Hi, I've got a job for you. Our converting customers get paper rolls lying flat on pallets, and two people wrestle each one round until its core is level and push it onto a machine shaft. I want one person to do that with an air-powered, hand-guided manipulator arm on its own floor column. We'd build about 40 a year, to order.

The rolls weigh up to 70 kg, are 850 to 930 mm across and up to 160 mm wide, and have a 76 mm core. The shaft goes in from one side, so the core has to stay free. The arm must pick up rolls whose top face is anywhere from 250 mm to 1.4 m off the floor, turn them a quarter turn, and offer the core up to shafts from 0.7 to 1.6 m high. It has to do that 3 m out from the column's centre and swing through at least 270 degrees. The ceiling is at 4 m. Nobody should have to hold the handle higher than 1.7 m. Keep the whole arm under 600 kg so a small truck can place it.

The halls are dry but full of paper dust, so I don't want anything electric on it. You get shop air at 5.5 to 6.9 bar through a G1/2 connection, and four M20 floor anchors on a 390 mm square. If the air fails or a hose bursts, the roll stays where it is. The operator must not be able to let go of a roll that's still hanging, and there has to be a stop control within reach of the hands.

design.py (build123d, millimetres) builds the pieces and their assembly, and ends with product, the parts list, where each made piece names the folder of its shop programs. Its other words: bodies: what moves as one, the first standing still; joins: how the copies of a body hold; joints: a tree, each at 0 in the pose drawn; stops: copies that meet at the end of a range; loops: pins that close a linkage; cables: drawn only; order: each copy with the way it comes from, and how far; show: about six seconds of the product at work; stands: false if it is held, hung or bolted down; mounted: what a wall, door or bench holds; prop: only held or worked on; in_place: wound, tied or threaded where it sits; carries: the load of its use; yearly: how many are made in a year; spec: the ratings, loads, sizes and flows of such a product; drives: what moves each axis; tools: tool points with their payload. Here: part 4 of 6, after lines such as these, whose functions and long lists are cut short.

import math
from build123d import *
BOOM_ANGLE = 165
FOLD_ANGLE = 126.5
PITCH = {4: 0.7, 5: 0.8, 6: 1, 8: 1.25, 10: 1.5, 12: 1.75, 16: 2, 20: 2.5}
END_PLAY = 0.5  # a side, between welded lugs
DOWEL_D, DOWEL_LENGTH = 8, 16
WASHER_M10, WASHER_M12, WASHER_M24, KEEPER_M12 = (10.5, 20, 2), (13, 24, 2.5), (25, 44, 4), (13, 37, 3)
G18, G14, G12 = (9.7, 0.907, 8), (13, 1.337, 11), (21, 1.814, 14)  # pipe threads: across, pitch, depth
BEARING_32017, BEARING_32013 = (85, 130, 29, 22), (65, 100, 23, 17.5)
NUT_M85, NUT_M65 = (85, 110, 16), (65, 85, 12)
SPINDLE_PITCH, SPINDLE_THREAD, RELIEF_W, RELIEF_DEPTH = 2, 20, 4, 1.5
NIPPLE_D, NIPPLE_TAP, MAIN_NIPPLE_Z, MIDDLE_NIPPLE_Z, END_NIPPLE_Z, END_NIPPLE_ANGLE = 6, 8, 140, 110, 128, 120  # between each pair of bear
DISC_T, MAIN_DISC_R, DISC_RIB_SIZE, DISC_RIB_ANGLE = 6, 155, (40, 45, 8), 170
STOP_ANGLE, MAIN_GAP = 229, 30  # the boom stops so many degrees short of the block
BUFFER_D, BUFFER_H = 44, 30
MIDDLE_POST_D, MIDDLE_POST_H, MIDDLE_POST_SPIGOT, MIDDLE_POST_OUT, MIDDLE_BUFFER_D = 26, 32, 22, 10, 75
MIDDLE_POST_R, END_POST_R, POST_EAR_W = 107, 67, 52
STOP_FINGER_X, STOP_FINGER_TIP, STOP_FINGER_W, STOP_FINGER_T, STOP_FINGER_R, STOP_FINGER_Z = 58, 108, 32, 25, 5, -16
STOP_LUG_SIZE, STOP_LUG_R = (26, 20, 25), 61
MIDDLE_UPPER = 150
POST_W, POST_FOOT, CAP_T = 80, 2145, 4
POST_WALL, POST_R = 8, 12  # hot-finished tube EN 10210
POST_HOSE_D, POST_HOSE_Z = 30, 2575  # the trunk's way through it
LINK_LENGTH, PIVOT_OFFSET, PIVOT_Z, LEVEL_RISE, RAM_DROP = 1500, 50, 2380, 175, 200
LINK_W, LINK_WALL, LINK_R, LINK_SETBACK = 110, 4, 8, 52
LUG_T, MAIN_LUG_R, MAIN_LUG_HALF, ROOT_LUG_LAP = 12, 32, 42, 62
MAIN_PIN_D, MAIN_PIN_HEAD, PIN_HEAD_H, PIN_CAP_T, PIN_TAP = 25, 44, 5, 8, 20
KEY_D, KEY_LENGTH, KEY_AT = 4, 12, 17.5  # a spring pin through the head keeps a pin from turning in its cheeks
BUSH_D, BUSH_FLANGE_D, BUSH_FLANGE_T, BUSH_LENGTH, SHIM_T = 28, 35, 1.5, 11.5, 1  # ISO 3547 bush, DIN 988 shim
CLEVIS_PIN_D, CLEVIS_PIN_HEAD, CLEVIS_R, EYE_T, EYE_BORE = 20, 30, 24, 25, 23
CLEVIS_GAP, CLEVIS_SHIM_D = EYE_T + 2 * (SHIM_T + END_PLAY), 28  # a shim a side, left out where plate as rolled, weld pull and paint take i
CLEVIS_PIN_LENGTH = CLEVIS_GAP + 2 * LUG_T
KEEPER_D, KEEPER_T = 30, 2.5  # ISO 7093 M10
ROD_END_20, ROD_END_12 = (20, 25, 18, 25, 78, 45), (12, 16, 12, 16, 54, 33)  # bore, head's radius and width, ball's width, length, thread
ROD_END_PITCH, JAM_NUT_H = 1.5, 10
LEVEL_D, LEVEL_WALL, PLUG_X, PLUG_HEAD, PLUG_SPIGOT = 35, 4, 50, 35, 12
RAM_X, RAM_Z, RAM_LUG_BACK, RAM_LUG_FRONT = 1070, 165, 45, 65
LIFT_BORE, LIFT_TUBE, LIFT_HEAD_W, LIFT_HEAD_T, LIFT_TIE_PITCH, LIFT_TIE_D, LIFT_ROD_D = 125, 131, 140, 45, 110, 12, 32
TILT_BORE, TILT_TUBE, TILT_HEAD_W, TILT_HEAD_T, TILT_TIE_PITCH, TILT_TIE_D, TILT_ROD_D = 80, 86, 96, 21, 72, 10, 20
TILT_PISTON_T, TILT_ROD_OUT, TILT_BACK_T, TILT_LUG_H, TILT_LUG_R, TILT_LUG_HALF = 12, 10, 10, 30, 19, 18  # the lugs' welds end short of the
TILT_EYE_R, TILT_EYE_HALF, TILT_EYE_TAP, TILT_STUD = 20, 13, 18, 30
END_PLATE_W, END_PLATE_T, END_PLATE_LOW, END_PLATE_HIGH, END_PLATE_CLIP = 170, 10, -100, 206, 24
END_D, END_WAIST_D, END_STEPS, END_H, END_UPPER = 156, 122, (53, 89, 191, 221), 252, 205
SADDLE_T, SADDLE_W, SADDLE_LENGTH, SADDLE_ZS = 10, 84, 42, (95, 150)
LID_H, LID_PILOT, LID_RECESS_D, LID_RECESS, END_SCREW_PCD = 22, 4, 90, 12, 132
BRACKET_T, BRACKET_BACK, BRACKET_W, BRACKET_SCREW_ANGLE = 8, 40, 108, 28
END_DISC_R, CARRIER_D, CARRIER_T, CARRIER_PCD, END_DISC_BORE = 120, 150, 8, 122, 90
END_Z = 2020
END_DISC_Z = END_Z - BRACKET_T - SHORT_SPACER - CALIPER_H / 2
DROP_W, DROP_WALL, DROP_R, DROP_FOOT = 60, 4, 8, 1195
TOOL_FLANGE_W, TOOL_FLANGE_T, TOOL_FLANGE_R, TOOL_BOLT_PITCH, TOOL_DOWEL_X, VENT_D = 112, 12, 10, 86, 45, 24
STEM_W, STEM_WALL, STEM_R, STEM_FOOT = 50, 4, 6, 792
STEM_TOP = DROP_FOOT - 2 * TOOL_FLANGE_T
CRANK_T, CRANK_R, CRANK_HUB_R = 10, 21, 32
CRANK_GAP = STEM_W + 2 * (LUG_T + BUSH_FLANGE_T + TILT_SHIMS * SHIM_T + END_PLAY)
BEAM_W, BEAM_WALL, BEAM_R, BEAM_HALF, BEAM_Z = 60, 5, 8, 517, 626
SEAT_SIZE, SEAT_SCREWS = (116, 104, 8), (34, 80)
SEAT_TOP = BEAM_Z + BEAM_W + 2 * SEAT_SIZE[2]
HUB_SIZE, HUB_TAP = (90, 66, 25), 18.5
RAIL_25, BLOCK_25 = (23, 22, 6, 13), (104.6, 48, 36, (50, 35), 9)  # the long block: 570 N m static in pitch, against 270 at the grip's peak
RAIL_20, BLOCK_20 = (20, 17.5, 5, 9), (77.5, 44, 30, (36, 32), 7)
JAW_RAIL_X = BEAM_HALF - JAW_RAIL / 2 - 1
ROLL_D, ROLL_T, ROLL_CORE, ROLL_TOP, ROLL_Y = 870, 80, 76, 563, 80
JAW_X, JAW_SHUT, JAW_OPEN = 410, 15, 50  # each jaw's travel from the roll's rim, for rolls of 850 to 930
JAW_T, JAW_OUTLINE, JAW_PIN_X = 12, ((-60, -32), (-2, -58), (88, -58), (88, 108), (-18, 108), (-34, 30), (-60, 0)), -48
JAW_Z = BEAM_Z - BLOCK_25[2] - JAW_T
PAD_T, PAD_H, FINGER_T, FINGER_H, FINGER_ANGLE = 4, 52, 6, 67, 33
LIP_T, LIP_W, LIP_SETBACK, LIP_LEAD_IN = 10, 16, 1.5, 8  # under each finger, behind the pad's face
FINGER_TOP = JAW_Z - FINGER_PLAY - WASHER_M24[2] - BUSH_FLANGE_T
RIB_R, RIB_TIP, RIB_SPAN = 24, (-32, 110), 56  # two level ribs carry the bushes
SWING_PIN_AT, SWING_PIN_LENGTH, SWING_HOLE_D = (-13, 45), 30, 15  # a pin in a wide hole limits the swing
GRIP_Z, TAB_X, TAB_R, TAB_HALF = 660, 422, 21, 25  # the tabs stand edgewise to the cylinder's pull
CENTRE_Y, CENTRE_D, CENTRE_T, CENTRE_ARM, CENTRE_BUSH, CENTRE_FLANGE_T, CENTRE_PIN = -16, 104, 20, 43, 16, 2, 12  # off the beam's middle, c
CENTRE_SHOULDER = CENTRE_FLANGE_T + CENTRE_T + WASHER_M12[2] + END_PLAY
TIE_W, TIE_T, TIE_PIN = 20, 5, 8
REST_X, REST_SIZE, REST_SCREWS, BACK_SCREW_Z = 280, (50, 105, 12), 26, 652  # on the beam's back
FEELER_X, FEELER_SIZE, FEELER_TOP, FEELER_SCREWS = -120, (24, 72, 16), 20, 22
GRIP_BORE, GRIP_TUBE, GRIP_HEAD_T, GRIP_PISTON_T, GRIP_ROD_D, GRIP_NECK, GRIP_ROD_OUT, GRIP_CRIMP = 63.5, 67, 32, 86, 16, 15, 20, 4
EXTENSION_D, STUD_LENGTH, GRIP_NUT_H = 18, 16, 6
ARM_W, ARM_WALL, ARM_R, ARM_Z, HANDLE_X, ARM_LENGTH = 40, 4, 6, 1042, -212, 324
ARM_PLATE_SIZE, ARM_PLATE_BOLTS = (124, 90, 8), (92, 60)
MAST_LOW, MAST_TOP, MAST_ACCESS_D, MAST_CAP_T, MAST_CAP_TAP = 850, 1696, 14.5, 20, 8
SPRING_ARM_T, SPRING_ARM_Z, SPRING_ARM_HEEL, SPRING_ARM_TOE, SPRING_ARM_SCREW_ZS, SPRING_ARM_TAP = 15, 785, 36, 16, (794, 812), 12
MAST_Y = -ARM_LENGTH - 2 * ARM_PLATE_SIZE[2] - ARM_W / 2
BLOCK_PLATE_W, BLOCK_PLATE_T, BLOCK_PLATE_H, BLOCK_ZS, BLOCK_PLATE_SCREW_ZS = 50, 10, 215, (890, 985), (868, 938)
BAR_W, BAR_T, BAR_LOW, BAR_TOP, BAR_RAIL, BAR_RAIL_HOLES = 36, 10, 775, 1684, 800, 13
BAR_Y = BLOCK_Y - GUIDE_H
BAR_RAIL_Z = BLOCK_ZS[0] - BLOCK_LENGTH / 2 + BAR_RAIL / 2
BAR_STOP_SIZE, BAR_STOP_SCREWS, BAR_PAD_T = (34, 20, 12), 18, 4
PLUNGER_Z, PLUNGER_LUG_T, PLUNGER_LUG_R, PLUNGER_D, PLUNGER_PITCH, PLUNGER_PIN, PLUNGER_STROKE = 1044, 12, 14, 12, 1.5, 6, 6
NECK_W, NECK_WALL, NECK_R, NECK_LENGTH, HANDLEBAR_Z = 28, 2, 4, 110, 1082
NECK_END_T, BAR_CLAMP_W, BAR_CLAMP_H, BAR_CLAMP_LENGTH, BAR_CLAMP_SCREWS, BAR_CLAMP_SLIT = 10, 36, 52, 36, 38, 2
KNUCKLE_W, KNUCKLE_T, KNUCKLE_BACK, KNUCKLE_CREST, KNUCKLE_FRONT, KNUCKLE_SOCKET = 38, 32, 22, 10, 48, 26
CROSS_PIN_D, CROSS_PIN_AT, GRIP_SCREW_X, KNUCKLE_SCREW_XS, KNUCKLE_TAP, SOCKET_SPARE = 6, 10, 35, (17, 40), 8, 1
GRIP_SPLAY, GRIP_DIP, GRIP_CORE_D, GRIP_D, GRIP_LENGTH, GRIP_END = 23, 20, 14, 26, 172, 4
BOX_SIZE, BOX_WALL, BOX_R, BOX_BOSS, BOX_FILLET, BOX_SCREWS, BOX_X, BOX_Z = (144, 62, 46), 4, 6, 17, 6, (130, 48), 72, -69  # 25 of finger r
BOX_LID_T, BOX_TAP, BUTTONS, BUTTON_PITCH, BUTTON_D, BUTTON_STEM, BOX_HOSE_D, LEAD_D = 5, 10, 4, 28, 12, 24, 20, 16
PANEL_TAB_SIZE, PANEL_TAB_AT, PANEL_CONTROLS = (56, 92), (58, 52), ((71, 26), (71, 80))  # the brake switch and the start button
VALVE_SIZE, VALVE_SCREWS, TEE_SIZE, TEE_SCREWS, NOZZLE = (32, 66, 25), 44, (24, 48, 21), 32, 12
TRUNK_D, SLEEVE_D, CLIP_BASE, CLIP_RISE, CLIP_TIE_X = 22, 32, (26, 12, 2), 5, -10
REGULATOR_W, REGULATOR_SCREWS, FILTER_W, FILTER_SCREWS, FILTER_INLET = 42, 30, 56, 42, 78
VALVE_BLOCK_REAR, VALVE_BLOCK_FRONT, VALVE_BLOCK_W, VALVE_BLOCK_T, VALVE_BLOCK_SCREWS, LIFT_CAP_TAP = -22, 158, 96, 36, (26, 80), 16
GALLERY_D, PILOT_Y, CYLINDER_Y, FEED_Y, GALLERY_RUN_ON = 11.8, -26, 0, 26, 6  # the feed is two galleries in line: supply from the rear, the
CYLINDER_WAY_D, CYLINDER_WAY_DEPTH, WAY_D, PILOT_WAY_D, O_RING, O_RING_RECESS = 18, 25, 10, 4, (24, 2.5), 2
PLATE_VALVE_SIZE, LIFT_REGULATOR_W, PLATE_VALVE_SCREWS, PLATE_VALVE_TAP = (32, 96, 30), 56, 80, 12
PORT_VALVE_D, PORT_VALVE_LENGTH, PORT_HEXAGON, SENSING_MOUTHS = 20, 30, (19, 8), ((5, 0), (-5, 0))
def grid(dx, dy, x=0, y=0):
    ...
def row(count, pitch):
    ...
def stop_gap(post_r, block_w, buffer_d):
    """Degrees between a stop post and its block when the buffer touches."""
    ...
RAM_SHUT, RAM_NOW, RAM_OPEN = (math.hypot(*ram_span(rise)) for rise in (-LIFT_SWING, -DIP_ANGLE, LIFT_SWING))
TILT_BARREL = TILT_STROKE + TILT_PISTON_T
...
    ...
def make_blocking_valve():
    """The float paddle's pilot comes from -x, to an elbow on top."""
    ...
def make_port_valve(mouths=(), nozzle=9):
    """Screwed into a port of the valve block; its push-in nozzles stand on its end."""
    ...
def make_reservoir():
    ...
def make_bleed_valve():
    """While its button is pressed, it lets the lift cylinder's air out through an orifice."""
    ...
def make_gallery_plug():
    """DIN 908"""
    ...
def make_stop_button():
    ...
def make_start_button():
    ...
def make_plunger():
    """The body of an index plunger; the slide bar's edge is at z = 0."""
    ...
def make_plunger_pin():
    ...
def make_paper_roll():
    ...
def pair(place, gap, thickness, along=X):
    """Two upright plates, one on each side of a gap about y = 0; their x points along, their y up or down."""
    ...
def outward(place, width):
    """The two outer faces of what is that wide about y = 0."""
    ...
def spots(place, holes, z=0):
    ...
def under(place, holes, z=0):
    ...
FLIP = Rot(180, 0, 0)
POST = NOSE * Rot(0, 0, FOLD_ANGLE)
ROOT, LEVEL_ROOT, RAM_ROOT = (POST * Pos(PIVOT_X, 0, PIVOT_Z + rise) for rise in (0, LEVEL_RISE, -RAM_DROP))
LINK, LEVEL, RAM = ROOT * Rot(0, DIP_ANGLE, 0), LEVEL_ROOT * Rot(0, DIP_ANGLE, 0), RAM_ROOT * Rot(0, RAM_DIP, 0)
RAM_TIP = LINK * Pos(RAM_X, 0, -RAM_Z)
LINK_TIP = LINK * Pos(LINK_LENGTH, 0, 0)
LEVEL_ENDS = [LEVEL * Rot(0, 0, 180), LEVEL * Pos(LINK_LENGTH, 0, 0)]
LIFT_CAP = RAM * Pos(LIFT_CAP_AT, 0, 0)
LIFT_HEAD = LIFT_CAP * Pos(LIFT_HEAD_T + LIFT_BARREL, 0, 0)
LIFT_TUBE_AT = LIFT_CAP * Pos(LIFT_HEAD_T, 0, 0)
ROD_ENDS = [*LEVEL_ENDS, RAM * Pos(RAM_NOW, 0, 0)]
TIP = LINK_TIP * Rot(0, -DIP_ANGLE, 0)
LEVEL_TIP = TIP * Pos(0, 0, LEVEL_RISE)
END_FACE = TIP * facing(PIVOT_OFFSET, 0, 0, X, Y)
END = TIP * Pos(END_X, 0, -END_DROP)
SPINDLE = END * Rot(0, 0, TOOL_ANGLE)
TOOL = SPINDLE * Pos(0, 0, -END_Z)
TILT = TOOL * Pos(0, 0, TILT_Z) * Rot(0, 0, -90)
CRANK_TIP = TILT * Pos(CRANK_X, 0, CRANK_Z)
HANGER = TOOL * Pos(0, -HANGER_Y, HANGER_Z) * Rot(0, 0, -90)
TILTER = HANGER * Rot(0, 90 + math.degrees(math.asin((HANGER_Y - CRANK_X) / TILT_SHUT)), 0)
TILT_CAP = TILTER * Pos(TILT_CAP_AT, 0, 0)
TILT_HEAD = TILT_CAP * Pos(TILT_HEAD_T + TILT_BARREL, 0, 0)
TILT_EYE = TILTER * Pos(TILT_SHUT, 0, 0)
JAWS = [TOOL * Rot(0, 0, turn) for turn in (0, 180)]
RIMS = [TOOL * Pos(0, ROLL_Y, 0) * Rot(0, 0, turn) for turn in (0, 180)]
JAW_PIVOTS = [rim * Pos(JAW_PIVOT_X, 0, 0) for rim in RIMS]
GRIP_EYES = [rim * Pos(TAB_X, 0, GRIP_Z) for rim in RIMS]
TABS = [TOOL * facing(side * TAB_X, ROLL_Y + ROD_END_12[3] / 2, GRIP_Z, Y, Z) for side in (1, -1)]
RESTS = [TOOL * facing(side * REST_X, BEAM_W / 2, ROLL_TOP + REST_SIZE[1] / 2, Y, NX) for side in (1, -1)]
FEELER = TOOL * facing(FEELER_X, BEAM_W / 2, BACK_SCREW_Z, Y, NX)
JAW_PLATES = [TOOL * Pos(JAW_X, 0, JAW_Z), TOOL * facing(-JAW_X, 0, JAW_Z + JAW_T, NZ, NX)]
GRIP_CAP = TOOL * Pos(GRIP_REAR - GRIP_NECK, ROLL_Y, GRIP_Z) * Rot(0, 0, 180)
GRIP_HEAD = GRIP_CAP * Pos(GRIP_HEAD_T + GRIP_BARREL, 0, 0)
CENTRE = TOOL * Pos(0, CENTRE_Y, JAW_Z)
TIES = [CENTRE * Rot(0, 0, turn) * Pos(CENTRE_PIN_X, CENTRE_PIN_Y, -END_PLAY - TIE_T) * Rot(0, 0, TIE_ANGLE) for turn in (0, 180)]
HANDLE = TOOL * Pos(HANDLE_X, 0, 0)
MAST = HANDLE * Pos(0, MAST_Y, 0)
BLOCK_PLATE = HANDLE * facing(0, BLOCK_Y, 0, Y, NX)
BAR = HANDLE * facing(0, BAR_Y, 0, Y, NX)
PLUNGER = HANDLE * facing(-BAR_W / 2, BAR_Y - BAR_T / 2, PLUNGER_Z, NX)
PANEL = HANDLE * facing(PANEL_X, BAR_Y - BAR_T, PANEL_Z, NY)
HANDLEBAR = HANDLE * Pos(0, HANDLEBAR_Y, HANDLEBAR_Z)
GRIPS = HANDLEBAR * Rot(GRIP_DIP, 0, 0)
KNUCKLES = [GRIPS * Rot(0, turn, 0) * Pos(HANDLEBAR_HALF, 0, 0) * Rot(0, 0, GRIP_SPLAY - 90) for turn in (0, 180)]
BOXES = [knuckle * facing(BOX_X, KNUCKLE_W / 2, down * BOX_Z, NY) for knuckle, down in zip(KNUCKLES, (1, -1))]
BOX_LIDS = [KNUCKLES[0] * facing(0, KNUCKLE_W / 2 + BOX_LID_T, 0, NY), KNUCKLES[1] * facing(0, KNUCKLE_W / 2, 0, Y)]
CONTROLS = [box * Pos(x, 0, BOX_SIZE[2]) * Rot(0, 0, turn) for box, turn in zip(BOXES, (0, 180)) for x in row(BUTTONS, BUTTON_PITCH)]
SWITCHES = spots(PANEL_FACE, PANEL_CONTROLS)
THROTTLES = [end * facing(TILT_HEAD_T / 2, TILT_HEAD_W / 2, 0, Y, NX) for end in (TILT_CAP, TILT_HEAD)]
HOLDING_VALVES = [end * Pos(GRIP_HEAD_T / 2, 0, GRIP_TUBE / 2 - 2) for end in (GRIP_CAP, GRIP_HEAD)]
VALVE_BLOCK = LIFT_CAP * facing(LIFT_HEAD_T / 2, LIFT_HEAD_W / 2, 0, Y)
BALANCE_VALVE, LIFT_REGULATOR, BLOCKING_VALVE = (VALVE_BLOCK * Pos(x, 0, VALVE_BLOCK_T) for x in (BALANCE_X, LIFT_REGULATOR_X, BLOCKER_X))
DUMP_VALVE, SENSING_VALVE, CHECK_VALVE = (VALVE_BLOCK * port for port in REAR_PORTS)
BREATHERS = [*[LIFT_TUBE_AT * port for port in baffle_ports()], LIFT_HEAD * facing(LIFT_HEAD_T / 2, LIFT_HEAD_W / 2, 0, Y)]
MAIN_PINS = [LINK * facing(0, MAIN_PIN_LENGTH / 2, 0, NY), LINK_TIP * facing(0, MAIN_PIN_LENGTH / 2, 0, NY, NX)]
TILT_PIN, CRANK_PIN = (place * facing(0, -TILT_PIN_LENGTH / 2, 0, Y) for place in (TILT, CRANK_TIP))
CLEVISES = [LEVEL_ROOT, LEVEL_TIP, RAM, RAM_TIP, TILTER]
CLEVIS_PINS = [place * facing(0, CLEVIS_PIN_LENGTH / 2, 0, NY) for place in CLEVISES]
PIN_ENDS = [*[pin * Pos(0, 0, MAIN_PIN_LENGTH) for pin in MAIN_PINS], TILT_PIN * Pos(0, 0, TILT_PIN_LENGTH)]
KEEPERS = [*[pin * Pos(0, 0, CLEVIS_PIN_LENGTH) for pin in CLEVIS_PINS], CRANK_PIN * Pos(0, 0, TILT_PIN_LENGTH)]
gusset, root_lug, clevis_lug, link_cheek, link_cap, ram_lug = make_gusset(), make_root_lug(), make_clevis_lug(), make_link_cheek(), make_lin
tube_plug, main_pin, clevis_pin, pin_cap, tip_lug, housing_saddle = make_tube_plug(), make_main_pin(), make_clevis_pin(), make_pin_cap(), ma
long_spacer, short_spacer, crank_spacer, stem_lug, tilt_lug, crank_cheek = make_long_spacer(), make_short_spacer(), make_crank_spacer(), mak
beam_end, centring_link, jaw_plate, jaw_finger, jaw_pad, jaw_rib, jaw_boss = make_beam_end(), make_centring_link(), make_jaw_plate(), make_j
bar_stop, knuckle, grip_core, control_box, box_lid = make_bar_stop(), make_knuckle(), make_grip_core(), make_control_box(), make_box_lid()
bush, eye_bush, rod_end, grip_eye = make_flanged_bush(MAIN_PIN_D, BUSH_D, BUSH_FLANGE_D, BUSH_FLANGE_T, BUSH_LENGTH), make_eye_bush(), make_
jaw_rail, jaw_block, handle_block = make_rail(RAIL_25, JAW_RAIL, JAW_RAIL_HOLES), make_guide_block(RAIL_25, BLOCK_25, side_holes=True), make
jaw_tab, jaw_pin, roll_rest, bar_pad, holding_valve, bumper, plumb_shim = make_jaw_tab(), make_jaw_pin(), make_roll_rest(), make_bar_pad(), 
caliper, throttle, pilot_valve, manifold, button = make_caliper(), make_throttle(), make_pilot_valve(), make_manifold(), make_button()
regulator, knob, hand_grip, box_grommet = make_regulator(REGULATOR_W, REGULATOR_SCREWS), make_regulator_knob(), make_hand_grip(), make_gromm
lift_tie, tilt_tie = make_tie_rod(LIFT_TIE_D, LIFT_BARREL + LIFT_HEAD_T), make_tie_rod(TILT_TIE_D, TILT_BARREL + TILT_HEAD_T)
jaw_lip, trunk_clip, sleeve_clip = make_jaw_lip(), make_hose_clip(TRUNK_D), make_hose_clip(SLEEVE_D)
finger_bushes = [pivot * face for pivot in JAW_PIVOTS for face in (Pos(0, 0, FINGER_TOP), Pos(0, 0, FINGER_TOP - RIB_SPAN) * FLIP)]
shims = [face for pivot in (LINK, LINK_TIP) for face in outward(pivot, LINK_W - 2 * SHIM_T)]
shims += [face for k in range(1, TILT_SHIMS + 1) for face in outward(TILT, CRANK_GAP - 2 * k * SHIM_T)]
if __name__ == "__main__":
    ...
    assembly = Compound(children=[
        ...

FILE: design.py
        POST * Pos(0, 0, POST_FOOT - CAP_T) * make_post_cap(),  # Post cap-1
        *[place * make_grommet(POST_HOSE_D, TRUNK_D, POST_WALL) for place in outward(POST * Pos(0, 0, POST_HOSE_Z), POST_W)],  # Post grommet
        *[place * root_lug for place in pair(ROOT, POST_W, LUG_T)],  # Root lug
        *[place * clevis_lug for place in pair(LEVEL_ROOT, CLEVIS_GAP, LUG_T) + pair(LEVEL_TIP, CLEVIS_GAP, LUG_T, NX) + pair(RAM, CLEVIS_GAP, LUG_T, NX)],  # Clevis lug
        RAM_ROOT * facing(0, EYE_T / 2, 0, NY) * make_cylinder_eye(),  # Cylinder eye-1
        *[place * facing(0, EYE_T / 2, 0, NY) * eye_bush for place in (RAM_ROOT, HANGER, TILT_EYE)],  # Eye bush
        *[place * bush for place in outward(ROOT, POST_W + 2 * LUG_T) + outward(TIP, POST_W + 2 * LUG_T) + outward(TILT, STEM_W + 2 * LUG_T) + finger_bushes],  # Pivot bush

        LINK * facing(0, 0, 0, X) * make_main_link(),  # Main link-1
        *[place * link_cap for place in (LINK * facing(LINK_SETBACK, 0, 0, NX), LINK_TIP * facing(-LINK_SETBACK, 0, 0, X))],  # Link cap
        *[place * link_cheek for place in pair(LINK, LINK_W, LUG_T, NX) + pair(LINK_TIP, LINK_W, LUG_T)],  # Link cheek
        LINK * facing(RAM_X + 10, 0, -LINK_W / 2, NZ) * make_link_pad(),  # Link pad-1
        *[place * ram_lug for place in pair(RAM_TIP, CLEVIS_GAP, LUG_T)],  # Ram lug
        LEVEL * facing(0, 0, 0, X) * make_levelling_tube(),  # Levelling tube-1
        *[place * facing(-PLUG_X, 0, 0, NX) * tube_plug for place in LEVEL_ENDS],  # Tube plug
        *[place * rod_end for place in ROD_ENDS],  # Rod end
        *[place * facing(-PLUG_X, 0, 0, X) * make_thin_nut(20, 30, JAM_NUT_H) for place in ROD_ENDS],  # Jam nut
        *[place * main_pin for place in MAIN_PINS],  # Main pin
        *[pin * Pos(KEY_AT, 0, -PIN_HEAD_H) * make_spring_pin(KEY_D, KEY_LENGTH) for pin in [*MAIN_PINS, TILT_PIN]],  # Pin key
        *[place * make_washer(MAIN_PIN_D, BUSH_FLANGE_D, SHIM_T) for place in shims],  # Shim
        *[place * clevis_pin for place in CLEVIS_PINS],  # Clevis pin
        *[place * make_washer(CLEVIS_PIN_D, CLEVIS_SHIM_D, SHIM_T) for clevis in CLEVISES for place in outward(clevis, CLEVIS_GAP - 2 * SHIM_T)],  # Clevis shim
        *[place * pin_cap for place in PIN_ENDS],  # Pin cap
        *[place * Pos(0, 0, PIN_CAP_T) * make_sunk_screw(8, 25) for place in PIN_ENDS],  # Pin cap screw
        *[place * make_washer(10.5, KEEPER_D, KEEPER_T) for place in KEEPERS],  # Keeper
        *[place * Pos(0, 0, KEEPER_T) * make_cap_screw(10, 20) for place in KEEPERS],  # Keeper screw

        RAM * facing(PIVOT_OFFSET, 0, 0, X) * make_lift_back_plate(),  # Lift back plate-1
        *[RAM * facing(PIVOT_OFFSET, y, z, NX) * make_cap_screw(12, 30) for y, z in grid(LIFT_TIE_PITCH, LIFT_TIE_PITCH)],  # Lift cylinder screw
        LIFT_CAP * make_lift_cap(),  # Lift cap-1
        LIFT_TUBE_AT * make_lift_barrel(),  # Lift barrel-1
        LIFT_HEAD * make_cylinder_head(LIFT_HEAD_W, LIFT_HEAD_T, LIFT_TIE_PITCH, LIFT_TIE_D, G14, LIFT_ROD_D),  # Lift head-1
        *[LIFT_CAP * Pos(LIFT_HEAD_T, y, z) * lift_tie for y, z in grid(LIFT_TIE_PITCH, LIFT_TIE_PITCH)],  # Lift tie rod
        LIFT_CAP * Pos(LIFT_HEAD_T + RAM_NOW - RAM_SHUT, 0, 0) * make_lift_rod(),  # Lift rod-1
        *[place * make_breather() for place in BREATHERS],  # Breather
        VALVE_BLOCK * make_valve_block(),  # Valve block-1
        VALVE_BLOCK * Pos(0, CYLINDER_Y, O_RING_RECESS / 2) * make_o_ring(*O_RING),  # Port seal-1
        *[place * make_cap_screw(6, 50) for place in spots(VALVE_BLOCK, VALVE_BLOCK_HOLES, VALVE_BLOCK_T)],  # Valve block screw
        BALANCE_VALVE * make_balance_valve(),  # Balance valve-1
        BALANCE_VALVE * Pos(0, 0, PLATE_VALVE_SIZE[2]) * make_port_valve(),  # Relief valve-1
        LIFT_REGULATOR * make_lift_regulator(),  # Lift regulator-1
        BLOCKING_VALVE * make_blocking_valve(),  # Blocking valve-1
        *[place * make_cap_screw(5, 40) for place in spots(VALVE_BLOCK, PLATE_VALVE_HOLES, VALVE_BLOCK_T + PLATE_VALVE_SIZE[2])],  # Lift valve screw
        DUMP_VALVE * make_port_valve([(0, 0)]),  # Dump valve-1
        SENSING_VALVE * make_port_valve(SENSING_MOUTHS),  # Sensing valve-1
        CHECK_VALVE * make_port_valve([(0, 0)], 18),  # Check valve-1
        VALVE_BLOCK * FRONT_PORTS[0] * make_reservoir(),  # Reservoir-1
        VALVE_BLOCK * FRONT_PORTS[1] * make_bleed_valve(),  # Bleed valve-1
        VALVE_BLOCK * FRONT_PORTS[2] * make_gallery_plug(),  # Gallery plug-1

        END_FACE * make_end_plate(),  # End plate-1
        *[place * tip_lug for place in pair(TIP, POST_W, LUG_T, NX)],  # Tip lug
        END_FACE * Pos(0, 0, END_PLATE_T) * make_housing_plate(),  # Housing plate-1
        *[place * make_cap_screw(10, 20) for place in under(END_FACE, END_BOLT_HOLES)],  # End screw
        *[place * make_spring_pin(DOWEL_D, DOWEL_LENGTH) for place in spots(END_FACE, END_DOWEL_HOLES, END_PLATE_T - DOWEL_LENGTH / 2) + spots(TOOL, TOOL_DOWEL_HOLES, DROP_FOOT - TOOL_FLANGE_T - DOWEL_LENGTH / 2)],  # Dowel
        *[END * Pos(0, 0, z) * housing_saddle for z in SADDLE_ZS],  # Housing saddle
        END * make_end_housing(),  # End housing-1
        END * Pos(0, 0, END_H) * make_lid(),  # Lid-1
        *[place * make_sunk_screw(6, 30) for place in spots(END, LID_HOLES, END_H + LID_H)],  # Lid screw
        END * Pos(0, 0, -BRACKET_T) * make_caliper_bracket(),  # Caliper bracket-1
        *[place * make_cap_screw(8, 20) for place in under(END, BRACKET_HOLES, -BRACKET_T)],  # Bracket screw

        SPINDLE * make_end_spindle(),  # End spindle-1
        TOOL * make_drop_tube(),  # Drop tube-1
        TOOL * Pos(0, 0, END_DISC_Z - DISC_T / 2 - CARRIER_T) * make_disc_carrier(),  # Disc carrier-1
        TOOL * Pos(0, 0, END_DISC_Z - DISC_T / 2) * make_end_disc(),  # End disc-1
        TOOL * Pos(0, 0, END_DISC_Z + DISC_T / 2) * make_disc_ring(),  # Disc ring-1

        END * Pos(STOP_LUG_R, 0, END_DISC_Z + DISC_T / 2 + CARRIER_T - END_Z) * make_stop_lug(),  # Stop lug-1
        *[place * make_cap_screw(8, 20) for place in under(TOOL, CARRIER_HOLES, END_DISC_Z - DISC_T / 2 - CARRIER_T)],  # Disc screw
        TOOL * Pos(0, 0, DROP_FOOT - TOOL_FLANGE_T) * make_tool_flange(),  # Tool flange-1
        TOOL * Pos(0, 0, STEM_TOP) * make_stem_flange(),  # Stem flange-1
        *[place * make_washer(*WASHER_M10) for place in spots(TOOL, TOOL_HOLES, DROP_FOOT)],  # Tool washer
        *[place * make_cap_screw(10, 25) for place in spots(TOOL, TOOL_HOLES, DROP_FOOT + WASHER_M10[2])],  # Tool screw
        TOOL * make_stem(),  # Stem-1
        *[place * stem_lug for place in pair(TILT, STEM_W, LUG_T, NZ)],  # Stem lug
        HANGER * facing(0, EYE_T / 2, 0, NY) * make_hanger_eye(),  # Hanger eye-1

        *[place * tilt_lug for place in pair(TILTER, CLEVIS_GAP, LUG_T, NX)],  # Tilt lug
        TILTER * facing(TILT_LUG_H, 0, 0, X) * make_tilt_back_plate(),  # Tilt back plate-1
        *[TILTER * facing(TILT_LUG_H, y, z, NX) * make_cap_screw(TILT_TIE_D, 20) for y, z in grid(TILT_TIE_PITCH, TILT_TIE_PITCH)],  # Tilt cylinder screw
        TILT_CAP * make_cylinder_head(TILT_HEAD_W, TILT_HEAD_T, TILT_TIE_PITCH, TILT_TIE_D, G18),  # Tilt cap-1
        TILT_CAP * Pos(TILT_HEAD_T, 0, 0) * make_cylinder_barrel(TILT_TUBE, TILT_BORE, TILT_BARREL),  # Tilt barrel-1
        TILT_HEAD * make_cylinder_head(TILT_HEAD_W, TILT_HEAD_T, TILT_TIE_PITCH, TILT_TIE_D, G18, TILT_ROD_D),  # Tilt head-1
        *[TILT_CAP * Pos(TILT_HEAD_T, y, z) * tilt_tie for y, z in grid(TILT_TIE_PITCH, TILT_TIE_PITCH)],  # Tilt tie rod
        TILT_CAP * Pos(TILT_HEAD_T, 0, 0) * make_tilt_rod(),  # Tilt rod-1
        TILT_EYE * facing(TILT_STUD / 2 - TILT_EYE_LENGTH, 0, 0, X) * make_set_screw(12, TILT_STUD),  # Tilt stud-1
        TILT_EYE * facing(0, EYE_T / 2, 0, NY) * make_tilt_eye(),  # Tilt eye-1
        *[place * throttle for place in THROTTLES],  # Throttle
        TILT_PIN * make_tilt_pin(),  # Tilt pin-1
        CRANK_PIN * make_crank_pin(),  # Crank pin-1
        *[place * crank_spacer for place in outward(CRANK_TIP, EYE_T + 4 * END_PLAY)],  # Crank spacer

        *[CRANK_TIP * facing(0, y, 0, Y, NX) * crank_cheek for y in (CRANK_GAP / 2, -CRANK_GAP / 2 - CRANK_T)],  # Crank cheek
        TOOL * Pos(0, 0, SEAT_TOP - SEAT_SIZE[2]) * make_crank_plate(),  # Crank plate-1
        TOOL * Pos(0, 0, BEAM_Z + BEAM_W) * make_beam_seat(),  # Beam seat-1
        *[place * make_cap_screw(8, 16) for place in spots(TOOL, grid(*SEAT_SCREWS), SEAT_TOP)],  # Seat screw
        TOOL * facing(0, 0, BEAM_Z + BEAM_W / 2, X) * make_beam(),  # Beam-1
        *[jaw * facing(BEAM_HALF, 0, BEAM_Z + BEAM_W / 2, X) * beam_end for jaw in JAWS],  # Beam end
        TOOL * Pos(0, 0, BEAM_Z - HUB_SIZE[2]) * make_hub_block(),  # Hub block-1
        *[jaw * facing(JAW_RAIL_X, 0, BEAM_Z, NZ) * jaw_rail for jaw in JAWS],  # Jaw rail
        *[place * make_cap_screw(6, 20) for place in under(TOOL, [(x, 0) for x in JAW_RAIL_XS], BEAM_Z - RAIL_25[3])],  # Jaw rail screw
        *[place * roll_rest for place in RESTS],  # Roll rest
        *[place * make_sunk_screw(6, 20) for rest in RESTS for place in spots(rest, REST_HOLES, REST_SIZE[2])],  # Rest screw
        FEELER * make_feeler(),  # Feeler valve-1
        *[FEELER * Pos(0, y, FEELER_SIZE[2]) * make_cap_screw(4, 20) for y in row(2, FEELER_SCREWS)],  # Feeler screw
        *[jaw * facing(JAW_X, 0, BEAM_Z, NZ) * jaw_block for jaw in JAWS],  # Jaw block
        *[place * jaw_plate for place in JAW_PLATES],  # Jaw plate
        *[place * make_button_screw(6, 20) for jaw in JAWS for place in under(jaw, grid(*BLOCK_25[3], x=JAW_X), JAW_Z)],  # Jaw screw
        *[pivot * Pos(0, 0, JAW_Z + JAW_T) * jaw_boss for pivot in JAW_PIVOTS],  # Jaw boss
        *[place * jaw_tab for place in TABS],  # Jaw tab
        *[TOOL * Pos(side * (JAW_X + SWING_PIN[0]), SWING_PIN[1], JAW_Z + JAW_T - SWING_PIN_LENGTH) * make_spring_pin(DOWEL_D, SWING_PIN_LENGTH) for side in (1, -1)],  # Swing pin
        *[rim * Pos(0, 0, FINGER_TOP - FINGER_H) * jaw_finger for rim in RIMS],  # Jaw finger
        *[rim * Pos(0, 0, FINGER_TOP - FINGER_H) * jaw_pad for rim in RIMS],  # Jaw pad
        *[rim * Pos(0, 0, FINGER_TOP - FINGER_H - LIP_T) * jaw_lip for rim in RIMS],  # Jaw lip
        *[pivot * Pos(0, 0, FINGER_TOP - drop) * jaw_rib for pivot in JAW_PIVOTS for drop in (LUG_T, RIB_SPAN)],  # Jaw rib
        *[pivot * Pos(0, 0, FINGER_TOP + BUSH_FLANGE_T) * make_washer(*WASHER_M24) for pivot in JAW_PIVOTS],  # Finger washer
        *[pivot * Pos(0, 0, JAW_PIN_Z) * jaw_pin for pivot in JAW_PIVOTS],  # Jaw pin
        *[pivot * Pos(0, 0, JAW_PIN_Z + JAW_PIN_LENGTH) * make_washer(*KEEPER_M12) for pivot in JAW_PIVOTS],  # Jaw keeper
        *[pivot * Pos(0, 0, JAW_PIN_Z + JAW_PIN_LENGTH + KEEPER_M12[2]) * make_cap_screw(12, 20) for pivot in JAW_PIVOTS],  # Jaw pin screw
        *[place * grip_eye for place in GRIP_EYES],  # Grip eye
        *[place * facing(-GRIP_EYE_X, 0, 0, X) * make_thin_nut(12, 18, GRIP_NUT_H) for place in GRIP_EYES],  # Grip eye nut
        *[tab * Pos(0, 0, LUG_T) * make_cap_screw(12, 40) for tab in TABS],  # Grip eye screw
        *[tab * Pos(0, 0, -ROD_END_12[3]) * FLIP * make_thin_nut(12, 18, GRIP_NUT_H) for tab in TABS],  # Tab nut
        GRIP_CAP * make_grip_end(),  # Grip cap-1
        GRIP_CAP * Pos(GRIP_HEAD_T - GRIP_CRIMP, 0, 0) * make_cylinder_barrel(GRIP_TUBE, GRIP_BORE, GRIP_BARREL + 2 * GRIP_CRIMP),  # Grip barrel-1
        GRIP_HEAD * make_grip_end(GRIP_ROD_D),  # Grip head-1
        GRIP_CAP * Pos(GRIP_HEAD_T + 2 * JAW_SHUT, 0, 0) * make_grip_rod(),  # Grip rod-1
        *[place * holding_valve for place in HOLDING_VALVES],  # Holding valve
        TOOL * facing(-GRIP_REAR, ROLL_Y, GRIP_Z, X) * make_rod_extension(),  # Rod extension-1
        CENTRE * Rot(0, 0, math.degrees(math.atan2(CENTRE_PIN_Y, CENTRE_PIN_X))) * make_centring_disc(),  # Centring disc-1
        CENTRE * FLIP * make_flanged_bush(CENTRE_PIN, CENTRE_BUSH, 20, CENTRE_FLANGE_T, CENTRE_T),  # Centring bush-1
        CENTRE * Pos(0, 0, CENTRE_T + END_PLAY / 2) * make_washer(*WASHER_M12),  # Centring washer-1
        CENTRE * facing(0, 0, -CENTRE_FLANGE_T, NZ) * make_shoulder_screw(CENTRE_PIN, CENTRE_SHOULDER, 10, 16, 18, 8),  # Centring screw-1
        *[place * centring_link for place in TIES],  # Centring link
        *[place * make_shoulder_screw(TIE_PIN, TIE_T + 2 * END_PLAY, 6, 9, 13, 5.5) for tie in TIES for place in under(tie, [(0, 0), (TIE_LENGTH, 0)], -END_PLAY)],  # Link screw
        TOOL * Pos(0, ROLL_Y, ROLL_TOP - ROLL_T) * make_paper_roll(),  # Paper roll-1

        HANDLE * facing(0, 0, ARM_Z, X, NY) * make_inner_arm(),  # Inner arm-1
        HANDLE * facing(0, 0, ARM_Z, NY, X) * make_outer_arm(),  # Outer arm-1
        HANDLE * facing(0, -ARM_LENGTH, ARM_Z, NY) * make_arm_plate(),  # Arm plate-1
        HANDLE * facing(0, -ARM_LENGTH - ARM_PLATE_SIZE[2], ARM_Z, NY) * make_mast_plate(),  # Mast plate-1
        *[place * make_cap_screw(8, 16) for place in spots(HANDLE * facing(0, MAST_Y + ARM_W / 2, ARM_Z, NY), grid(*ARM_PLATE_BOLTS))],  # Mast screw
        MAST * make_mast(),  # Mast-1
        MAST * Pos(0, 0, MAST_TOP - MAST_CAP_T) * make_mast_cap(),  # Mast cap-1
        *[MAST * facing(side * ARM_W / 2, 0, MAST_TOP - MAST_CAP_T / 2, (side, 0, 0)) * make_button_screw(5, 10) for side in (1, -1)],  # Mast cap screw
        MAST * Pos(0, 0, MAST_TOP - MAST_CAP_T) * make_spring_barrel(),  # Spring barrel-1
        MAST * Pos(0, 0, SPRING_ARM_Z + SPRING_ARM_TOE) * make_spring_rod(),  # Spring rod-1
        HANDLE * facing(-SPRING_ARM_T / 2, BAR_Y, SPRING_ARM_Z, X, Y) * make_spring_arm(),  # Spring arm-1
        *[HANDLE * facing(0, BAR_Y - BAR_T, z, NY) * make_cap_screw(6, 20) for z in SPRING_ARM_SCREW_ZS],  # Spring arm screw
        BLOCK_PLATE * make_block_plate(),  # Block plate-1
        *[place * make_cap_screw(8, 12) for place in spots(BLOCK_PLATE, [(0, z) for z in BLOCK_PLATE_SCREW_ZS], BLOCK_PLATE_T + ARM_WALL)],  # Block plate screw
        *[place * make_sunk_screw(5, 16) for place in spots(BLOCK_PLATE, BLOCK_PLATE_HOLES, BLOCK_PLATE_T)],  # Block screw
        *[BAR * Pos(0, z, 0) * Rot(0, 0, 90) * handle_block for z in BLOCK_ZS],  # Handle block
        HANDLE * facing(-BLOCK_PLATE_W / 2, BAR_Y - BAR_T / 2, PLUNGER_Z, NX, NY) * make_plunger_lug(),  # Plunger lug-1
        PLUNGER * make_plunger(),  # Plunger-1
        PLUNGER * make_plunger_pin(),  # Plunger pin-1
        BAR * Pos(0, 0, -BAR_T) * make_slide_bar(),  # Slide bar-1
        BAR * Pos(0, BAR_RAIL_Z, 0) * Rot(0, 0, 90) * make_rail(RAIL_20, BAR_RAIL, BAR_RAIL_HOLES),  # Handle rail-1
        *[place * make_cap_screw(5, 16) for place in spots(BAR, [(0, z) for z in BAR_RAIL_ZS], RAIL_20[3])],  # Rail screw
        *[BAR * Pos(0, z, 0) * bar_stop for z in BAR_STOP_ZS],  # Bar stop
        *[BAR * Pos(x, z, BAR_STOP_SIZE[2]) * make_cap_screw(5, 20) for z in BAR_STOP_ZS for x in row(2, BAR_STOP_SCREWS)],  # Bar stop screw
        *[BAR * facing(0, BAR_RAIL_Z + side * BAR_RAIL / 2, BAR_STOP_SIZE[2] / 2, (0, side, 0)) * bar_pad for side in (-1, 1)],  # Bar pad
        PANEL * make_panel(),  # Panel-1
        HANDLE * facing(0, BAR_Y - BAR_T, HANDLEBAR_Z, NY) * make_neck(),  # Neck-1
        HANDLE * facing(0, BAR_Y - BAR_T - NECK_LENGTH, HANDLEBAR_Z, NY) * make_neck_end(),  # Neck end-1
        HANDLEBAR * facing(0, 0, 0, NY) * make_bar_clamp(),  # Bar clamp-1
        *[HANDLEBAR * facing(0, -BAR_CLAMP_LENGTH / 2, z, NY) * make_cap_screw(5, 45) for z in row(2, BAR_CLAMP_SCREWS)],  # Bar clamp screw
        GRIPS * facing(0, 0, 0, X, Z) * make_handlebar(),  # Handlebar-1
        *[place * knuckle for place in KNUCKLES],  # Knuckle
        *[place * Pos(0, 0, -KNUCKLE_T / 2) * make_spring_pin(CROSS_PIN_D, KNUCKLE_T) for place in [*[k * Pos(*CROSS_PIN) for k in KNUCKLES], HANDLEBAR * facing(0, 0, 0, NY)]],  # Cross pin
        *[place * facing(KNUCKLE_FRONT - KNUCKLE_SOCKET, 0, 0, X) * grip_core for place in KNUCKLES],  # Grip core
        *[place * Pos(GRIP_SCREW_X, 0, GRIP_CORE_D / 2 + 8) * make_set_screw(6, 8) for place in KNUCKLES],  # Grip screw
        *[place * facing(KNUCKLE_FRONT, 0, 0, X) * hand_grip for place in KNUCKLES],  # Hand grip
        *[place * control_box for place in BOXES],  # Control box
        *[place * box_lid for place in BOX_LIDS],  # Box lid
        *[place * facing(x, KNUCKLE_W / 2 + BOX_LID_T, down * z, Y) * make_button_screw(4, 12) for place, down in zip(KNUCKLES, (1, -1)) for x, z in BOX_LID_HOLES],  # Box screw
        *[place * button for place in CONTROLS[:3] + CONTROLS[4:]],  # Button
        CONTROLS[3] * make_stop_button(),  # Stop button-1
        *[place * facing(x, 0, BOX_SIZE[2] - BOX_WALL, NZ, Y) * make_thin_nut(BUTTON_D, 18, 6) for place in BOXES for x in row(BUTTONS, BUTTON_PITCH)],  # Button nut
        SWITCHES[0] * button,  # Brake switch-1
        SWITCHES[1] * make_start_button(),  # Start button-1
        *[place * make_thin_nut(BUTTON_D, 18, 6) for place in under(PANEL, PANEL_CONTROLS)],  # Switch nut
        *[place * facing(-BOX_SIZE[0] / 2, 0, BOX_SIZE[2] / 2, NX) * box_grommet for place in BOXES],  # Box grommet
    ])


# ---------------------------------------------------------------- the product
def point(frame, *xyz):
    return [round(v, 3) for v in (frame * Pos(*xyz or (0, 0, 0))).position]


def way(frame, direction):
    return [round(v, 6) for v in ((frame * Pos(*direction)).position - frame.position).normalized()]


def n(name, first=1, last=None):
    """The copies of a piece, from the first to the last."""
    return [f"{name}-{k}" for k in range(first, (last or first) + 1)]


def one(*names, k=1):
    return [f"{name}-{k}" for name in names]


def made(material, finish, *names):
    return {name: {"folder": name.lower().replace(" ", "_"), "material": material, "finish": finish} for name in names}


def standard(size, finish, *names):
    return {name: {"bought": size, "finish": finish} for name in names}


def bought(name, finish, material, grams, *threads):
    return {"bought": name, "finish": finish, "material": material, "grams": grams, **({"threads": list(threads)} if threads else {})}


def thread(male, size, start, end, pitch=None):
    return {"male": male, "d": size, "pitch": pitch or PITCH[size], "from": list(start), "to": list(end)}


def spindle(name, material, finish, nut, start):
    return {**made(material, finish, name)[name], "threads": [thread(True, nut[0], (0, 0, start), (0, 0, start + SPINDLE_THREAD), SPINDLE_PITCH)]}


def port_thread(port, place):
    """The tapped port that goes into the face at this place."""
    return thread(False, port[0], point(place), point(place, 0, 0, -port[2] - 2), port[1])


def stub_thread(port):
    return thread(True, port[0], (0, 0, 0), (0, 0, 1 - port[2]), port[1])


def head_threads(width, thickness, port, tie_pitch=0, tie_d=0):
    return [port_thread(port, facing(thickness / 2, width / 2, 0, Y))] + [thread(False, tie_d, (0, y, z), (thickness, y, z)) for y, z in grid(tie_pitch, tie_pitch) if tie_d]


def block_threads(rail, block):
    _, _, high, holes, depth = block
    return [thread(False, rail[2], (x, y, high), (x, y, high - depth)) for x, y in grid(*holes)]


def shank_thread(rod_end, pitch):
    bore, *_, length, threaded = rod_end
    return thread(True, bore, (threaded - length, 0, 0), (-length, 0, 0), pitch)


def put(copies, frame, direction, travel):
    return {"put": [copies] if isinstance(copies, str) else copies, "from": way(frame, direction), "travel": travel}


def reach_in(name, frame, holes, direction, travel):
    """Screws that come in from the side, under an overhang, and then go home along their axis."""
    moves = [[Vector(way(frame, direction)) * travel, Vector(way(frame, (x, y, 0))) * 150] for x, y in holes]
    return [{"put": n(name, k), "path": [[round(v, 3) for v in move] for move in path]} for k, path in enumerate(moves, 1)]


def first(copies):
    return {"put": [copies] if isinstance(copies, str) else copies}


def group(name, frame, direction, travel, *steps):
    """Built on the bench, then put in as one."""
    return [{"group": name, "steps": flat(*steps)}, put("@" + name, frame, direction, travel)]


def flat(*steps):
    return [step for item in steps for step in (item if isinstance(item, list) else [item])]


def joined(how, host, *copies):
    return [[copy, host, how] for copy in flat(*copies)]


def hinge(name, on, moves, frame, axis, **more):
    return {"name": name, "type": "hinge", "on": on, "moves": moves, "at": point(frame), "axis": way(frame, axis), **more}


def slide(name, on, moves, frame, axis, limits, **more):
    return {**hinge(name, on, moves, frame, axis, **more), "type": "slide", "range": limits}


def loop(a, b, frame, axis):
    return {"between": [a, b], "at": point(frame), "axis": way(frame, axis)}


def hose(diameter, *runs, finish="black rubber"):
    """Runs are (body, frame, points...); a point may carry its heading as a fourth item."""
    stops = [(body, Vector(point(frame, *p[:3])), p[3:] and way(frame, p[3])) for body, frame, *points in runs for p in points]
    through = []
    for k, (body, at, heading) in enumerate(stops):
        legs = [(b[1] - a[1]).normalized() for a, b in zip(stops[max(k - 1, 0):k + 1], stops[max(k - 1, 0) + 1:k + 2])]
        through.append([body, [round(v, 2) for v in at], heading or [round(v, 4) for v in sum(legs, Vector()).normalized()]])
    return {"d": diameter, "finish": finish, "through": through}


def clipped(body, clip, diameter, heading=X):
    """The run of a hose through its clip."""
    return body, clip, (CLIP_TIE_X, 0, CLIP_RISE + diameter / 2, heading)


def port(body, unit, mouth, heading):
    """The run of a hose where it is pushed into a fitting."""
    return body, unit, (*mouth, heading)


def fit_clips(name, first_clip, first_screw, places):
    return [step for k, place in enumerate(places) for step in (put(n(name, first_clip + k), place, Z, 10), put(n("Clip screw", first_screw + k), place, Z, 12))]


def fit_rod_end(name, nut, k, place):
    return group(f"{name} {k}".lower(), place, X, 45, first(n(name, k)), put(n(nut, k), place, NX, 45))


def pinned(pin, cap, screw, frame, length):
    return [put(pin, frame, NZ, length + 10), put(cap, frame, Z, 20), put(screw, frame, Z, 35)]


def pin_clevis(k, frame, side):
    """Its shims slide in from that side."""
    return [put(n("Clevis shim", 2 * k - 1, 2 * k), frame, side, 45), *pinned(n("Clevis pin", k), n("Keeper", k), n("Keeper screw", k), CLEVIS_PINS[k - 1], CLEVIS_PIN_LENGTH)]


def build_jaw(k):
    """The plate goes on its block; then the finger is hung under it."""
    rim = RIMS[k - 1]
    return [
        *group(f"jaw {k}", TOOL, NZ, 60, first(n("Jaw plate", k)), put(one("Jaw tab", "Jaw boss", k=k), rim, Z, 20), put(n("Swing pin", k), rim, Z, 40)),
        put(n("Jaw screw", 4 * k - 3, 4 * k), TOOL, NZ, 30),
        *group(f"finger {k}", TOOL, NZ, 30, first(n("Jaw finger", k)), put(n("Jaw rib", 2 * k - 1, 2 * k), rim, X, 60), put(n("Jaw lip", k), rim, NZ, 20),
               put(n("Pivot bush", 5 + 2 * k), rim, Z, 20), put(n("Pivot bush", 6 + 2 * k), rim, NZ, 40), put(n("Jaw pad", k), rim, NX, 60), put(n("Finger washer", k), rim, Z, 10)),
        put(n("Jaw pin", k), rim, NZ, JAW_PIN_LENGTH + 25), put(n("Jaw keeper", k), rim, Z, 10), put(n("Jaw pin screw", k), rim, Z, 30),
    ]


def build_grip(k, controls):
    knuckle, box = KNUCKLES[k - 1], BOXES[k - 1]
    return [
        put(n("Knuckle", k), knuckle, tuple(-v for v in INWARD), 40), put(n("Cross pin", k), knuckle, Z, 45),
        put(n("Grip core", k), knuckle, X, 40), put(n("Grip screw", k), knuckle, Z, 15), put(n("Hand grip", k), knuckle, X, GRIP_LENGTH + 10),
        *group(f"control box {k}", knuckle, Y, 70, first(n("Control box", k)), put(controls, box, Z, 35), put(n("Button nut", 4 * k - 3, 4 * k), box, NZ, 55),
               put(n("Box grommet", k), box, NX, 15), put(n("Box lid", k), box, NZ, 15), put(n("Box screw", 6 * k - 5, 6 * k - 2), box, NZ, 20)),
        put(n("Box screw", 6 * k - 1, 6 * k), knuckle, Y, 20),
    ]


S355, ALUMINIUM, PIN_STEEL = "structural steel S355", "aluminium 6061-T6", "alloy steel 42CrMo4"
YELLOW, BLACK, ZINC, DARK = "#ffbf00 paint", "black paint", "zinc steel", "blackened steel"
LIFT_UNIT = "three-stage tie-rod air cylinder, bore 125, stroke 200, low-friction seals (breakaway 0.05 bar), fed through its rod, end cushions, port G1/2 in a side-tapped cap, rod tapped M20 x 1.5, 10 bar"
TILT_UNIT = "double-acting compact air cylinder ISO 21287, bore 80, stroke 170, ports G1/8, rod tapped M12, 10 bar"
GRIP_UNIT = "double-acting round air cylinder, bore 63.5, rod 16, stroke 130, 10 bar"
JAW_GUIDE, HANDLE_GUIDE = "linear ball guide size 25 with a long block, rail 220", "linear ball guide size 20, rail 800"
ROTARY_UNIT, SPRING_UNIT = "rotary air union G1/2 for 12 mm hose, 10 bar", "damped traction gas spring 8/22, stroke 630, 90 N, ends M6"
VALVE_PAINT = "#e4e0d4 paint"
MAIN_BEARING, SWIVEL_BEARING = "tapered roller bearing 32017 X, 85 x 130 x 29", "tapered roller bearing 32013 X, 65 x 100 x 23"
PLUNGER_UNIT = "spring-loaded index plunger M12 x 1.5, hardened pin 6, stroke 6, heavy spring 30 to 50 N"
FILTER_UNIT, REGULATOR_UNIT = "filter regulator G1/2 with lockable shut-off valve and gauge, 10 bar", "air regulator G1/4 with gauge, lockable knob and return flow, 8 bar"
LIFT_PARTS = one("Lift cap", "Lift barrel", "Lift head") + n("Lift tie rod", 1, 4)
TILT_PARTS = one("Tilt cap", "Tilt barrel", "Tilt head") + n("Tilt tie rod", 1, 4)
GRIP_PARTS = one("Grip cap", "Grip barrel", "Grip head")
JAW_PARTS = "Jaw block", "Jaw plate", "Jaw tab", "Jaw boss", "Swing pin", "Jaw pin", "Jaw keeper", "Jaw pin screw", "Grip eye", "Grip eye nut", "Grip eye screw", "Tab nut"
FINGER_PARTS = "Jaw finger", "Jaw lip", "Jaw pad", "Finger washer"
BLOCK_VALVES = one("Balance valve", "Lift regulator", "Blocking valve")
REAR_VALVES = one("Dump valve", "Sensing valve", "Check valve")
GRIP_PORT = thread(False, G14[0], (GRIP_HEAD_T / 2, 0, GRIP_TUBE / 2 - 2), (GRIP_HEAD_T / 2, 0, GRIP_TUBE / 2 - G14[2] - 2.5), G14[1])
BUTTON_THREAD = thread(True, BUTTON_D, (0, 0, 0), (0, 0, -BUTTON_STEM), 1)
GRIP_STUD = GRIP_BARREL + GRIP_HEAD_T + GRIP_ROD_OUT
MIDDLE_GAP, END_GAP = stop_gap(MIDDLE_POST_R, STOP_FINGER_W, MIDDLE_BUFFER_D), stop_gap(END_POST_R, STOP_LUG_SIZE[1], BUFFER_D)
MAIN_RANGE = [STOP_ANGLE - BOOM_ANGLE + MAIN_GAP - 360, STOP_ANGLE - BOOM_ANGLE - MAIN_GAP]
MIDDLE_RANGE = [MIDDLE_GAP - 180 - FOLD_ANGLE, 180 - MIDDLE_GAP - FOLD_ANGLE]
END_RANGE = [END_GAP - 180, 180 - END_GAP]
RAM_RANGE = [RAM_SHUT - RAM_NOW, RAM_OPEN - RAM_NOW]

REGULATOR_IN, REGULATOR_OUT = [(side * (REGULATOR_W / 2 + 12), 9, REGULATOR_W / 2 - 3) for side in (-1, 1)]
FILTER_MOUTH, FILTER_OUT = (FILTER_INLET, 0, FILTER_W / 2 - 3), (-FILTER_W / 2 - 12, 9, FILTER_W / 2 - 3)
PORT_VALVE_MOUTH = (0, 0, PORT_VALVE_LENGTH + NOZZLE)
SWITCH_MOUTH = (BUTTON_D / 2, 0, 6 - BUTTON_STEM)
BOX_LEAD = [(x - BOX_SIZE[0] / 2, 0, BOX_SIZE[2] / 2, NX) for x in (10, 0)]

product = {
    "name": "Pneumatic paper roll manipulator",
    "yearly": 40,
    "pieces": {
        **made(S355, YELLOW,
               "Base plate", "Gusset", "Column flange", "Pedestal flange", "Main housing", "Main disc", "Disc rib", "Spindle flange", "Bumper lug",
               "Boom flange", "Boom", "Root cap", "Root cover", "Nose cap", "Nose plate", "Middle housing", "Middle flange", "Middle disc", "Stop finger",
               "Tail plate", "Middle stop post", "Post", "Post cap", "Root lug", "Clevis lug", "Cylinder eye", "Main link", "Link cap", "Link cheek", "Link pad", "Ram lug",
               "Levelling tube", "Tube plug", "Lift back plate", "End plate", "Tip lug", "Housing plate", "Housing saddle", "End housing", "Caliper bracket",
               "Drop tube", "Disc carrier", "Disc ring", "Stop lug", "Tool flange", "Stem flange", "Stem", "Stem lug", "Hanger eye", "Tilt lug", "Tilt back plate",
               "Crank cheek", "Crank plate", "Beam seat", "Beam", "Beam end", "Hub block", "Jaw plate", "Jaw tab", "Jaw boss", "Jaw finger", "Jaw lip", "Jaw rib",
               "Inner arm", "Outer arm", "Arm plate", "Mast plate", "Mast", "Mast cap", "Block plate", "Plunger lug", "Slide bar", "Spring arm", "Panel", "Neck", "Neck end"),
        "Column": {**made(S355, YELLOW, "Column")["Column"], "inside": DARK},  # its inside keeps the mill scale
        "Main spindle": spindle("Main spindle", PIN_STEEL, ZINC, NUT_M85, MAIN_SPINDLE_LOW),
        "Middle spindle": spindle("Middle spindle", S355, YELLOW, NUT_M65, MIDDLE_UPPER + BEARING_32013[2]),
        "End spindle": spindle("End spindle", S355, "steel", NUT_M65, END_UPPER + BEARING_32013[2]),
        **made(S355, DARK, "Centring disc", "Centring link", "Bar stop", "Grease cover"),
        **made(S355, ZINC, "Tilt eye"),
        **made("steel C45", DARK, "Handlebar", "Grip core"),
        **made(PIN_STEEL, DARK, "Main pin", "Clevis pin", "Tilt pin", "Crank pin", "Jaw pin"),
        **made("steel C45", ZINC, "Pin cap", "Long spacer", "Short spacer", "Crank spacer", "Rod extension", "Short stop post"),
        **made("stainless steel 304", "stainless steel", "End disc"),
        **made(ALUMINIUM, "aluminium", "Seal cap", "Bar clamp", "Valve block"),
        **made(ALUMINIUM, YELLOW, "Lid"),
        **made(ALUMINIUM, BLACK, "Stop block", "Knuckle", "Control box", "Box lid"),
        **made("rubber NR", "grey rubber", "Jaw pad"),
        **made("rubber NR", "black rubber", "Bar pad"),
        **made("acetal (POM)", "black plastic", "Roll rest"),
        **standard("ISO4026 M16x25", DARK, "Levelling screw"), **standard("ISO4026 M12x30", DARK, "Tilt stud"), **standard("ISO4026 M12x16", DARK, "Plumb screw"), **standard("ISO4026 M6x8", DARK, "Grip screw"),
        **standard("ISO7089 M20", ZINC, "Anchor washer"), **standard("ISO7089 M12", ZINC, "Centring washer"), **standard("ISO7089 M10", ZINC, "Tool washer"),
        **standard("ISO4017 M16x45", ZINC, "Boom bolt"), **standard("ISO4762 M16x55", ZINC, "Pedestal screw"),
        **standard("ISO4762 M16x45", DARK, "Spindle screw"),  # class 12.9, drawn up to 100 kN: the joint stays shut to 2.5 times the jib's moment
        **standard("ISO4762 M12x40", DARK, "Post screw", "Grip eye screw"), **standard("ISO4762 M12x30", DARK, "Middle screw", "Lift cylinder screw"),
        **standard("ISO4762 M12x25", DARK, "Stop screw"), **standard("ISO4762 M12x20", DARK, "Jaw pin screw"),
        **standard("ISO4762 M10x25", DARK, "Tool screw"), **standard("ISO4762 M10x20", DARK, "End screw", "Keeper screw", "Tilt cylinder screw"),
        **standard("ISO4762 M8x130", ZINC, "Long caliper screw"), **standard("ISO4762 M8x90", ZINC, "End caliper screw"), **standard("ISO4762 M8x80", ZINC, "Caliper screw"),
        **standard("ISO4762 M8x20", DARK, "Disc screw", "Bracket screw"), **standard("ISO4032 M8", ZINC, "Caliper nut"),
        **standard("ISO4762 M8x16", DARK, "Seat screw", "Mast screw"), **standard("ISO4762 M8x12", DARK, "Block plate screw"),
        **standard("ISO4762 M6x50", ZINC, "Valve block screw"), **standard("ISO4762 M6x35", DARK, "Seal cap screw"), **standard("ISO4762 M6x20", DARK, "Jaw rail screw", "Spring arm screw"),
        **standard("ISO4762 M5x45", DARK, "Bar clamp screw"), **standard("ISO4762 M5x40", ZINC, "Lift valve screw"),
        **standard("ISO4762 M5x20", DARK, "Bar stop screw"), **standard("ISO4762 M5x16", DARK, "Rail screw"),
        **standard("ISO4762 M4x55", ZINC, "Filter screw"), **standard("ISO4762 M4x40", ZINC, "Regulator screw"),
        **standard("ISO4762 M4x30", ZINC, "Valve screw", "Terminal screw"), **standard("ISO4762 M4x25", ZINC, "Manifold screw"),
        **standard("ISO4762 M4x20", ZINC, "Feeler screw"), **standard("ISO4762 M4x10", ZINC, "Cover screw"),
        **standard("ISO10642 M8x25", DARK, "Pin cap screw"), **standard("ISO10642 M6x30", ZINC, "Lid screw"), **standard("ISO10642 M6x20", DARK, "Rest screw"), **standard("ISO10642 M5x16", DARK, "Block screw"),
        **standard("ISO7380 M6x20", DARK, "Jaw screw"), **standard("ISO7380 M5x10", ZINC, "Mast cap screw", "Root screw"), **standard("ISO7380 M4x12", DARK, "Box screw"), **standard("ISO7380 M4x6", DARK, "Clip screw"),
        **standard("ISO4035 M20x1.5", ZINC, "Jam nut"), **standard("ISO4035 M12", DARK, "Grip eye nut", "Tab nut"), **standard("ISO4035 M12x1", ZINC, "Button nut", "Switch nut"),
        **standard("ORING 24x2.5", "black rubber", "Port seal"),
        "Swing pin": bought("slotted spring pin ISO 8752 8 x 30", DARK, "spring steel", 8),
        "Disc pin": bought("slotted spring pin ISO 8752 6 x 16", DARK, "spring steel", 2),
        "Pin key": bought("slotted spring pin ISO 8752 4 x 12", DARK, "spring steel", 1),
        "Dowel": bought("slotted spring pin ISO 8752 8 x 16", DARK, "spring steel", 4),
        "Cross pin": bought("slotted spring pin ISO 8752 6 x 32", DARK, "spring steel", 5),
        "Anchor bolt": bought("floor anchor 20 with hexagon head", ZINC, "steel", 150),
        "Keeper": bought("large washer ISO 7093 M10", ZINC, "steel", 12),
        "Jaw keeper": bought("large washer ISO 7093 M12", ZINC, "steel", 22),
        "Finger washer": bought("washer ISO 7089 M24", ZINC, "steel", 32),
        "Plumb shim": bought("slotted shim pack 30 x 30 x 1 for M12, in leaves of 0.1", "stainless steel", "stainless steel", 4),
        "Grease nipple": bought("grease nipple DIN 71412 A, M6", ZINC, "steel", 2, thread(True, NIPPLE_D, (0, 0, 0), (0, 0, -5.5))),
        "Shim": bought("shim ring DIN 988 25 x 35 x 1", "steel", "steel", 4),
        "Clevis shim": bought("shim ring DIN 988 20 x 28 x 1", "steel", "steel", 2),
        "Centring screw": bought("shoulder screw ISO 7379 12 x 25, M10", DARK, "steel", 46, thread(True, 10, (0, 0, -CENTRE_SHOULDER), (0, 0, -CENTRE_SHOULDER - 16))),
        "Link screw": bought("shoulder screw ISO 7379 8 x 6, M6", DARK, "steel", 10, thread(True, 6, (0, 0, -TIE_T - 2 * END_PLAY), (0, 0, -TIE_T - 2 * END_PLAY - 9))),
        "Main cup": bought(MAIN_BEARING, "steel", "steel", 460),
        "Main cone": bought(MAIN_BEARING, "steel", "steel", 890),
        "Swivel cup": bought(SWIVEL_BEARING, "steel", "steel", 220),
        "Swivel cone": bought(SWIVEL_BEARING, "steel", "steel", 410),
        "Main seal": bought("radial lip seal 100 x 120 x 12", "black rubber", "rubber NBR", 70),
        "Swivel seal": bought("radial lip seal 80 x 110 x 10", "black rubber", "rubber NBR", 60),
        "Main lock nut": bought("shaft nut M85 x 2 with axial locking screws", "steel", "steel", 450, thread(False, NUT_M85[0], (0, 0, 0), (0, 0, NUT_M85[2]), SPINDLE_PITCH)),
        "Swivel lock nut": bought("shaft nut M65 x 2 with axial locking screws", "steel", "steel", 200, thread(False, NUT_M65[0], (0, 0, 0), (0, 0, NUT_M65[2]), SPINDLE_PITCH)),
        "Pivot bush": bought("flanged PTFE-lined wrapped bush ISO 3547, 25 x 28 x 11.5", "bronze", "phosphor bronze", 16),
        "Eye bush": bought("PTFE-lined wrapped bush ISO 3547, 20 x 23 x 25", "bronze", "phosphor bronze", 20),
        "Centring bush": bought("flanged sintered bush 12 x 16 x 20", "bronze", "phosphor bronze", 15),
        "Rod end": bought("male rod end 20, M20 x 1.5", ZINC, "steel", 340, shank_thread(ROD_END_20, ROD_END_PITCH)),
        "Grip eye": bought("male rod end 12, M12", ZINC, "steel", 90, shank_thread(ROD_END_12, PITCH[12])),
        "Jaw rail": bought(JAW_GUIDE, DARK, "steel", 710),
        "Jaw block": bought(JAW_GUIDE, "steel", "steel", 570, *block_threads(RAIL_25, BLOCK_25)),
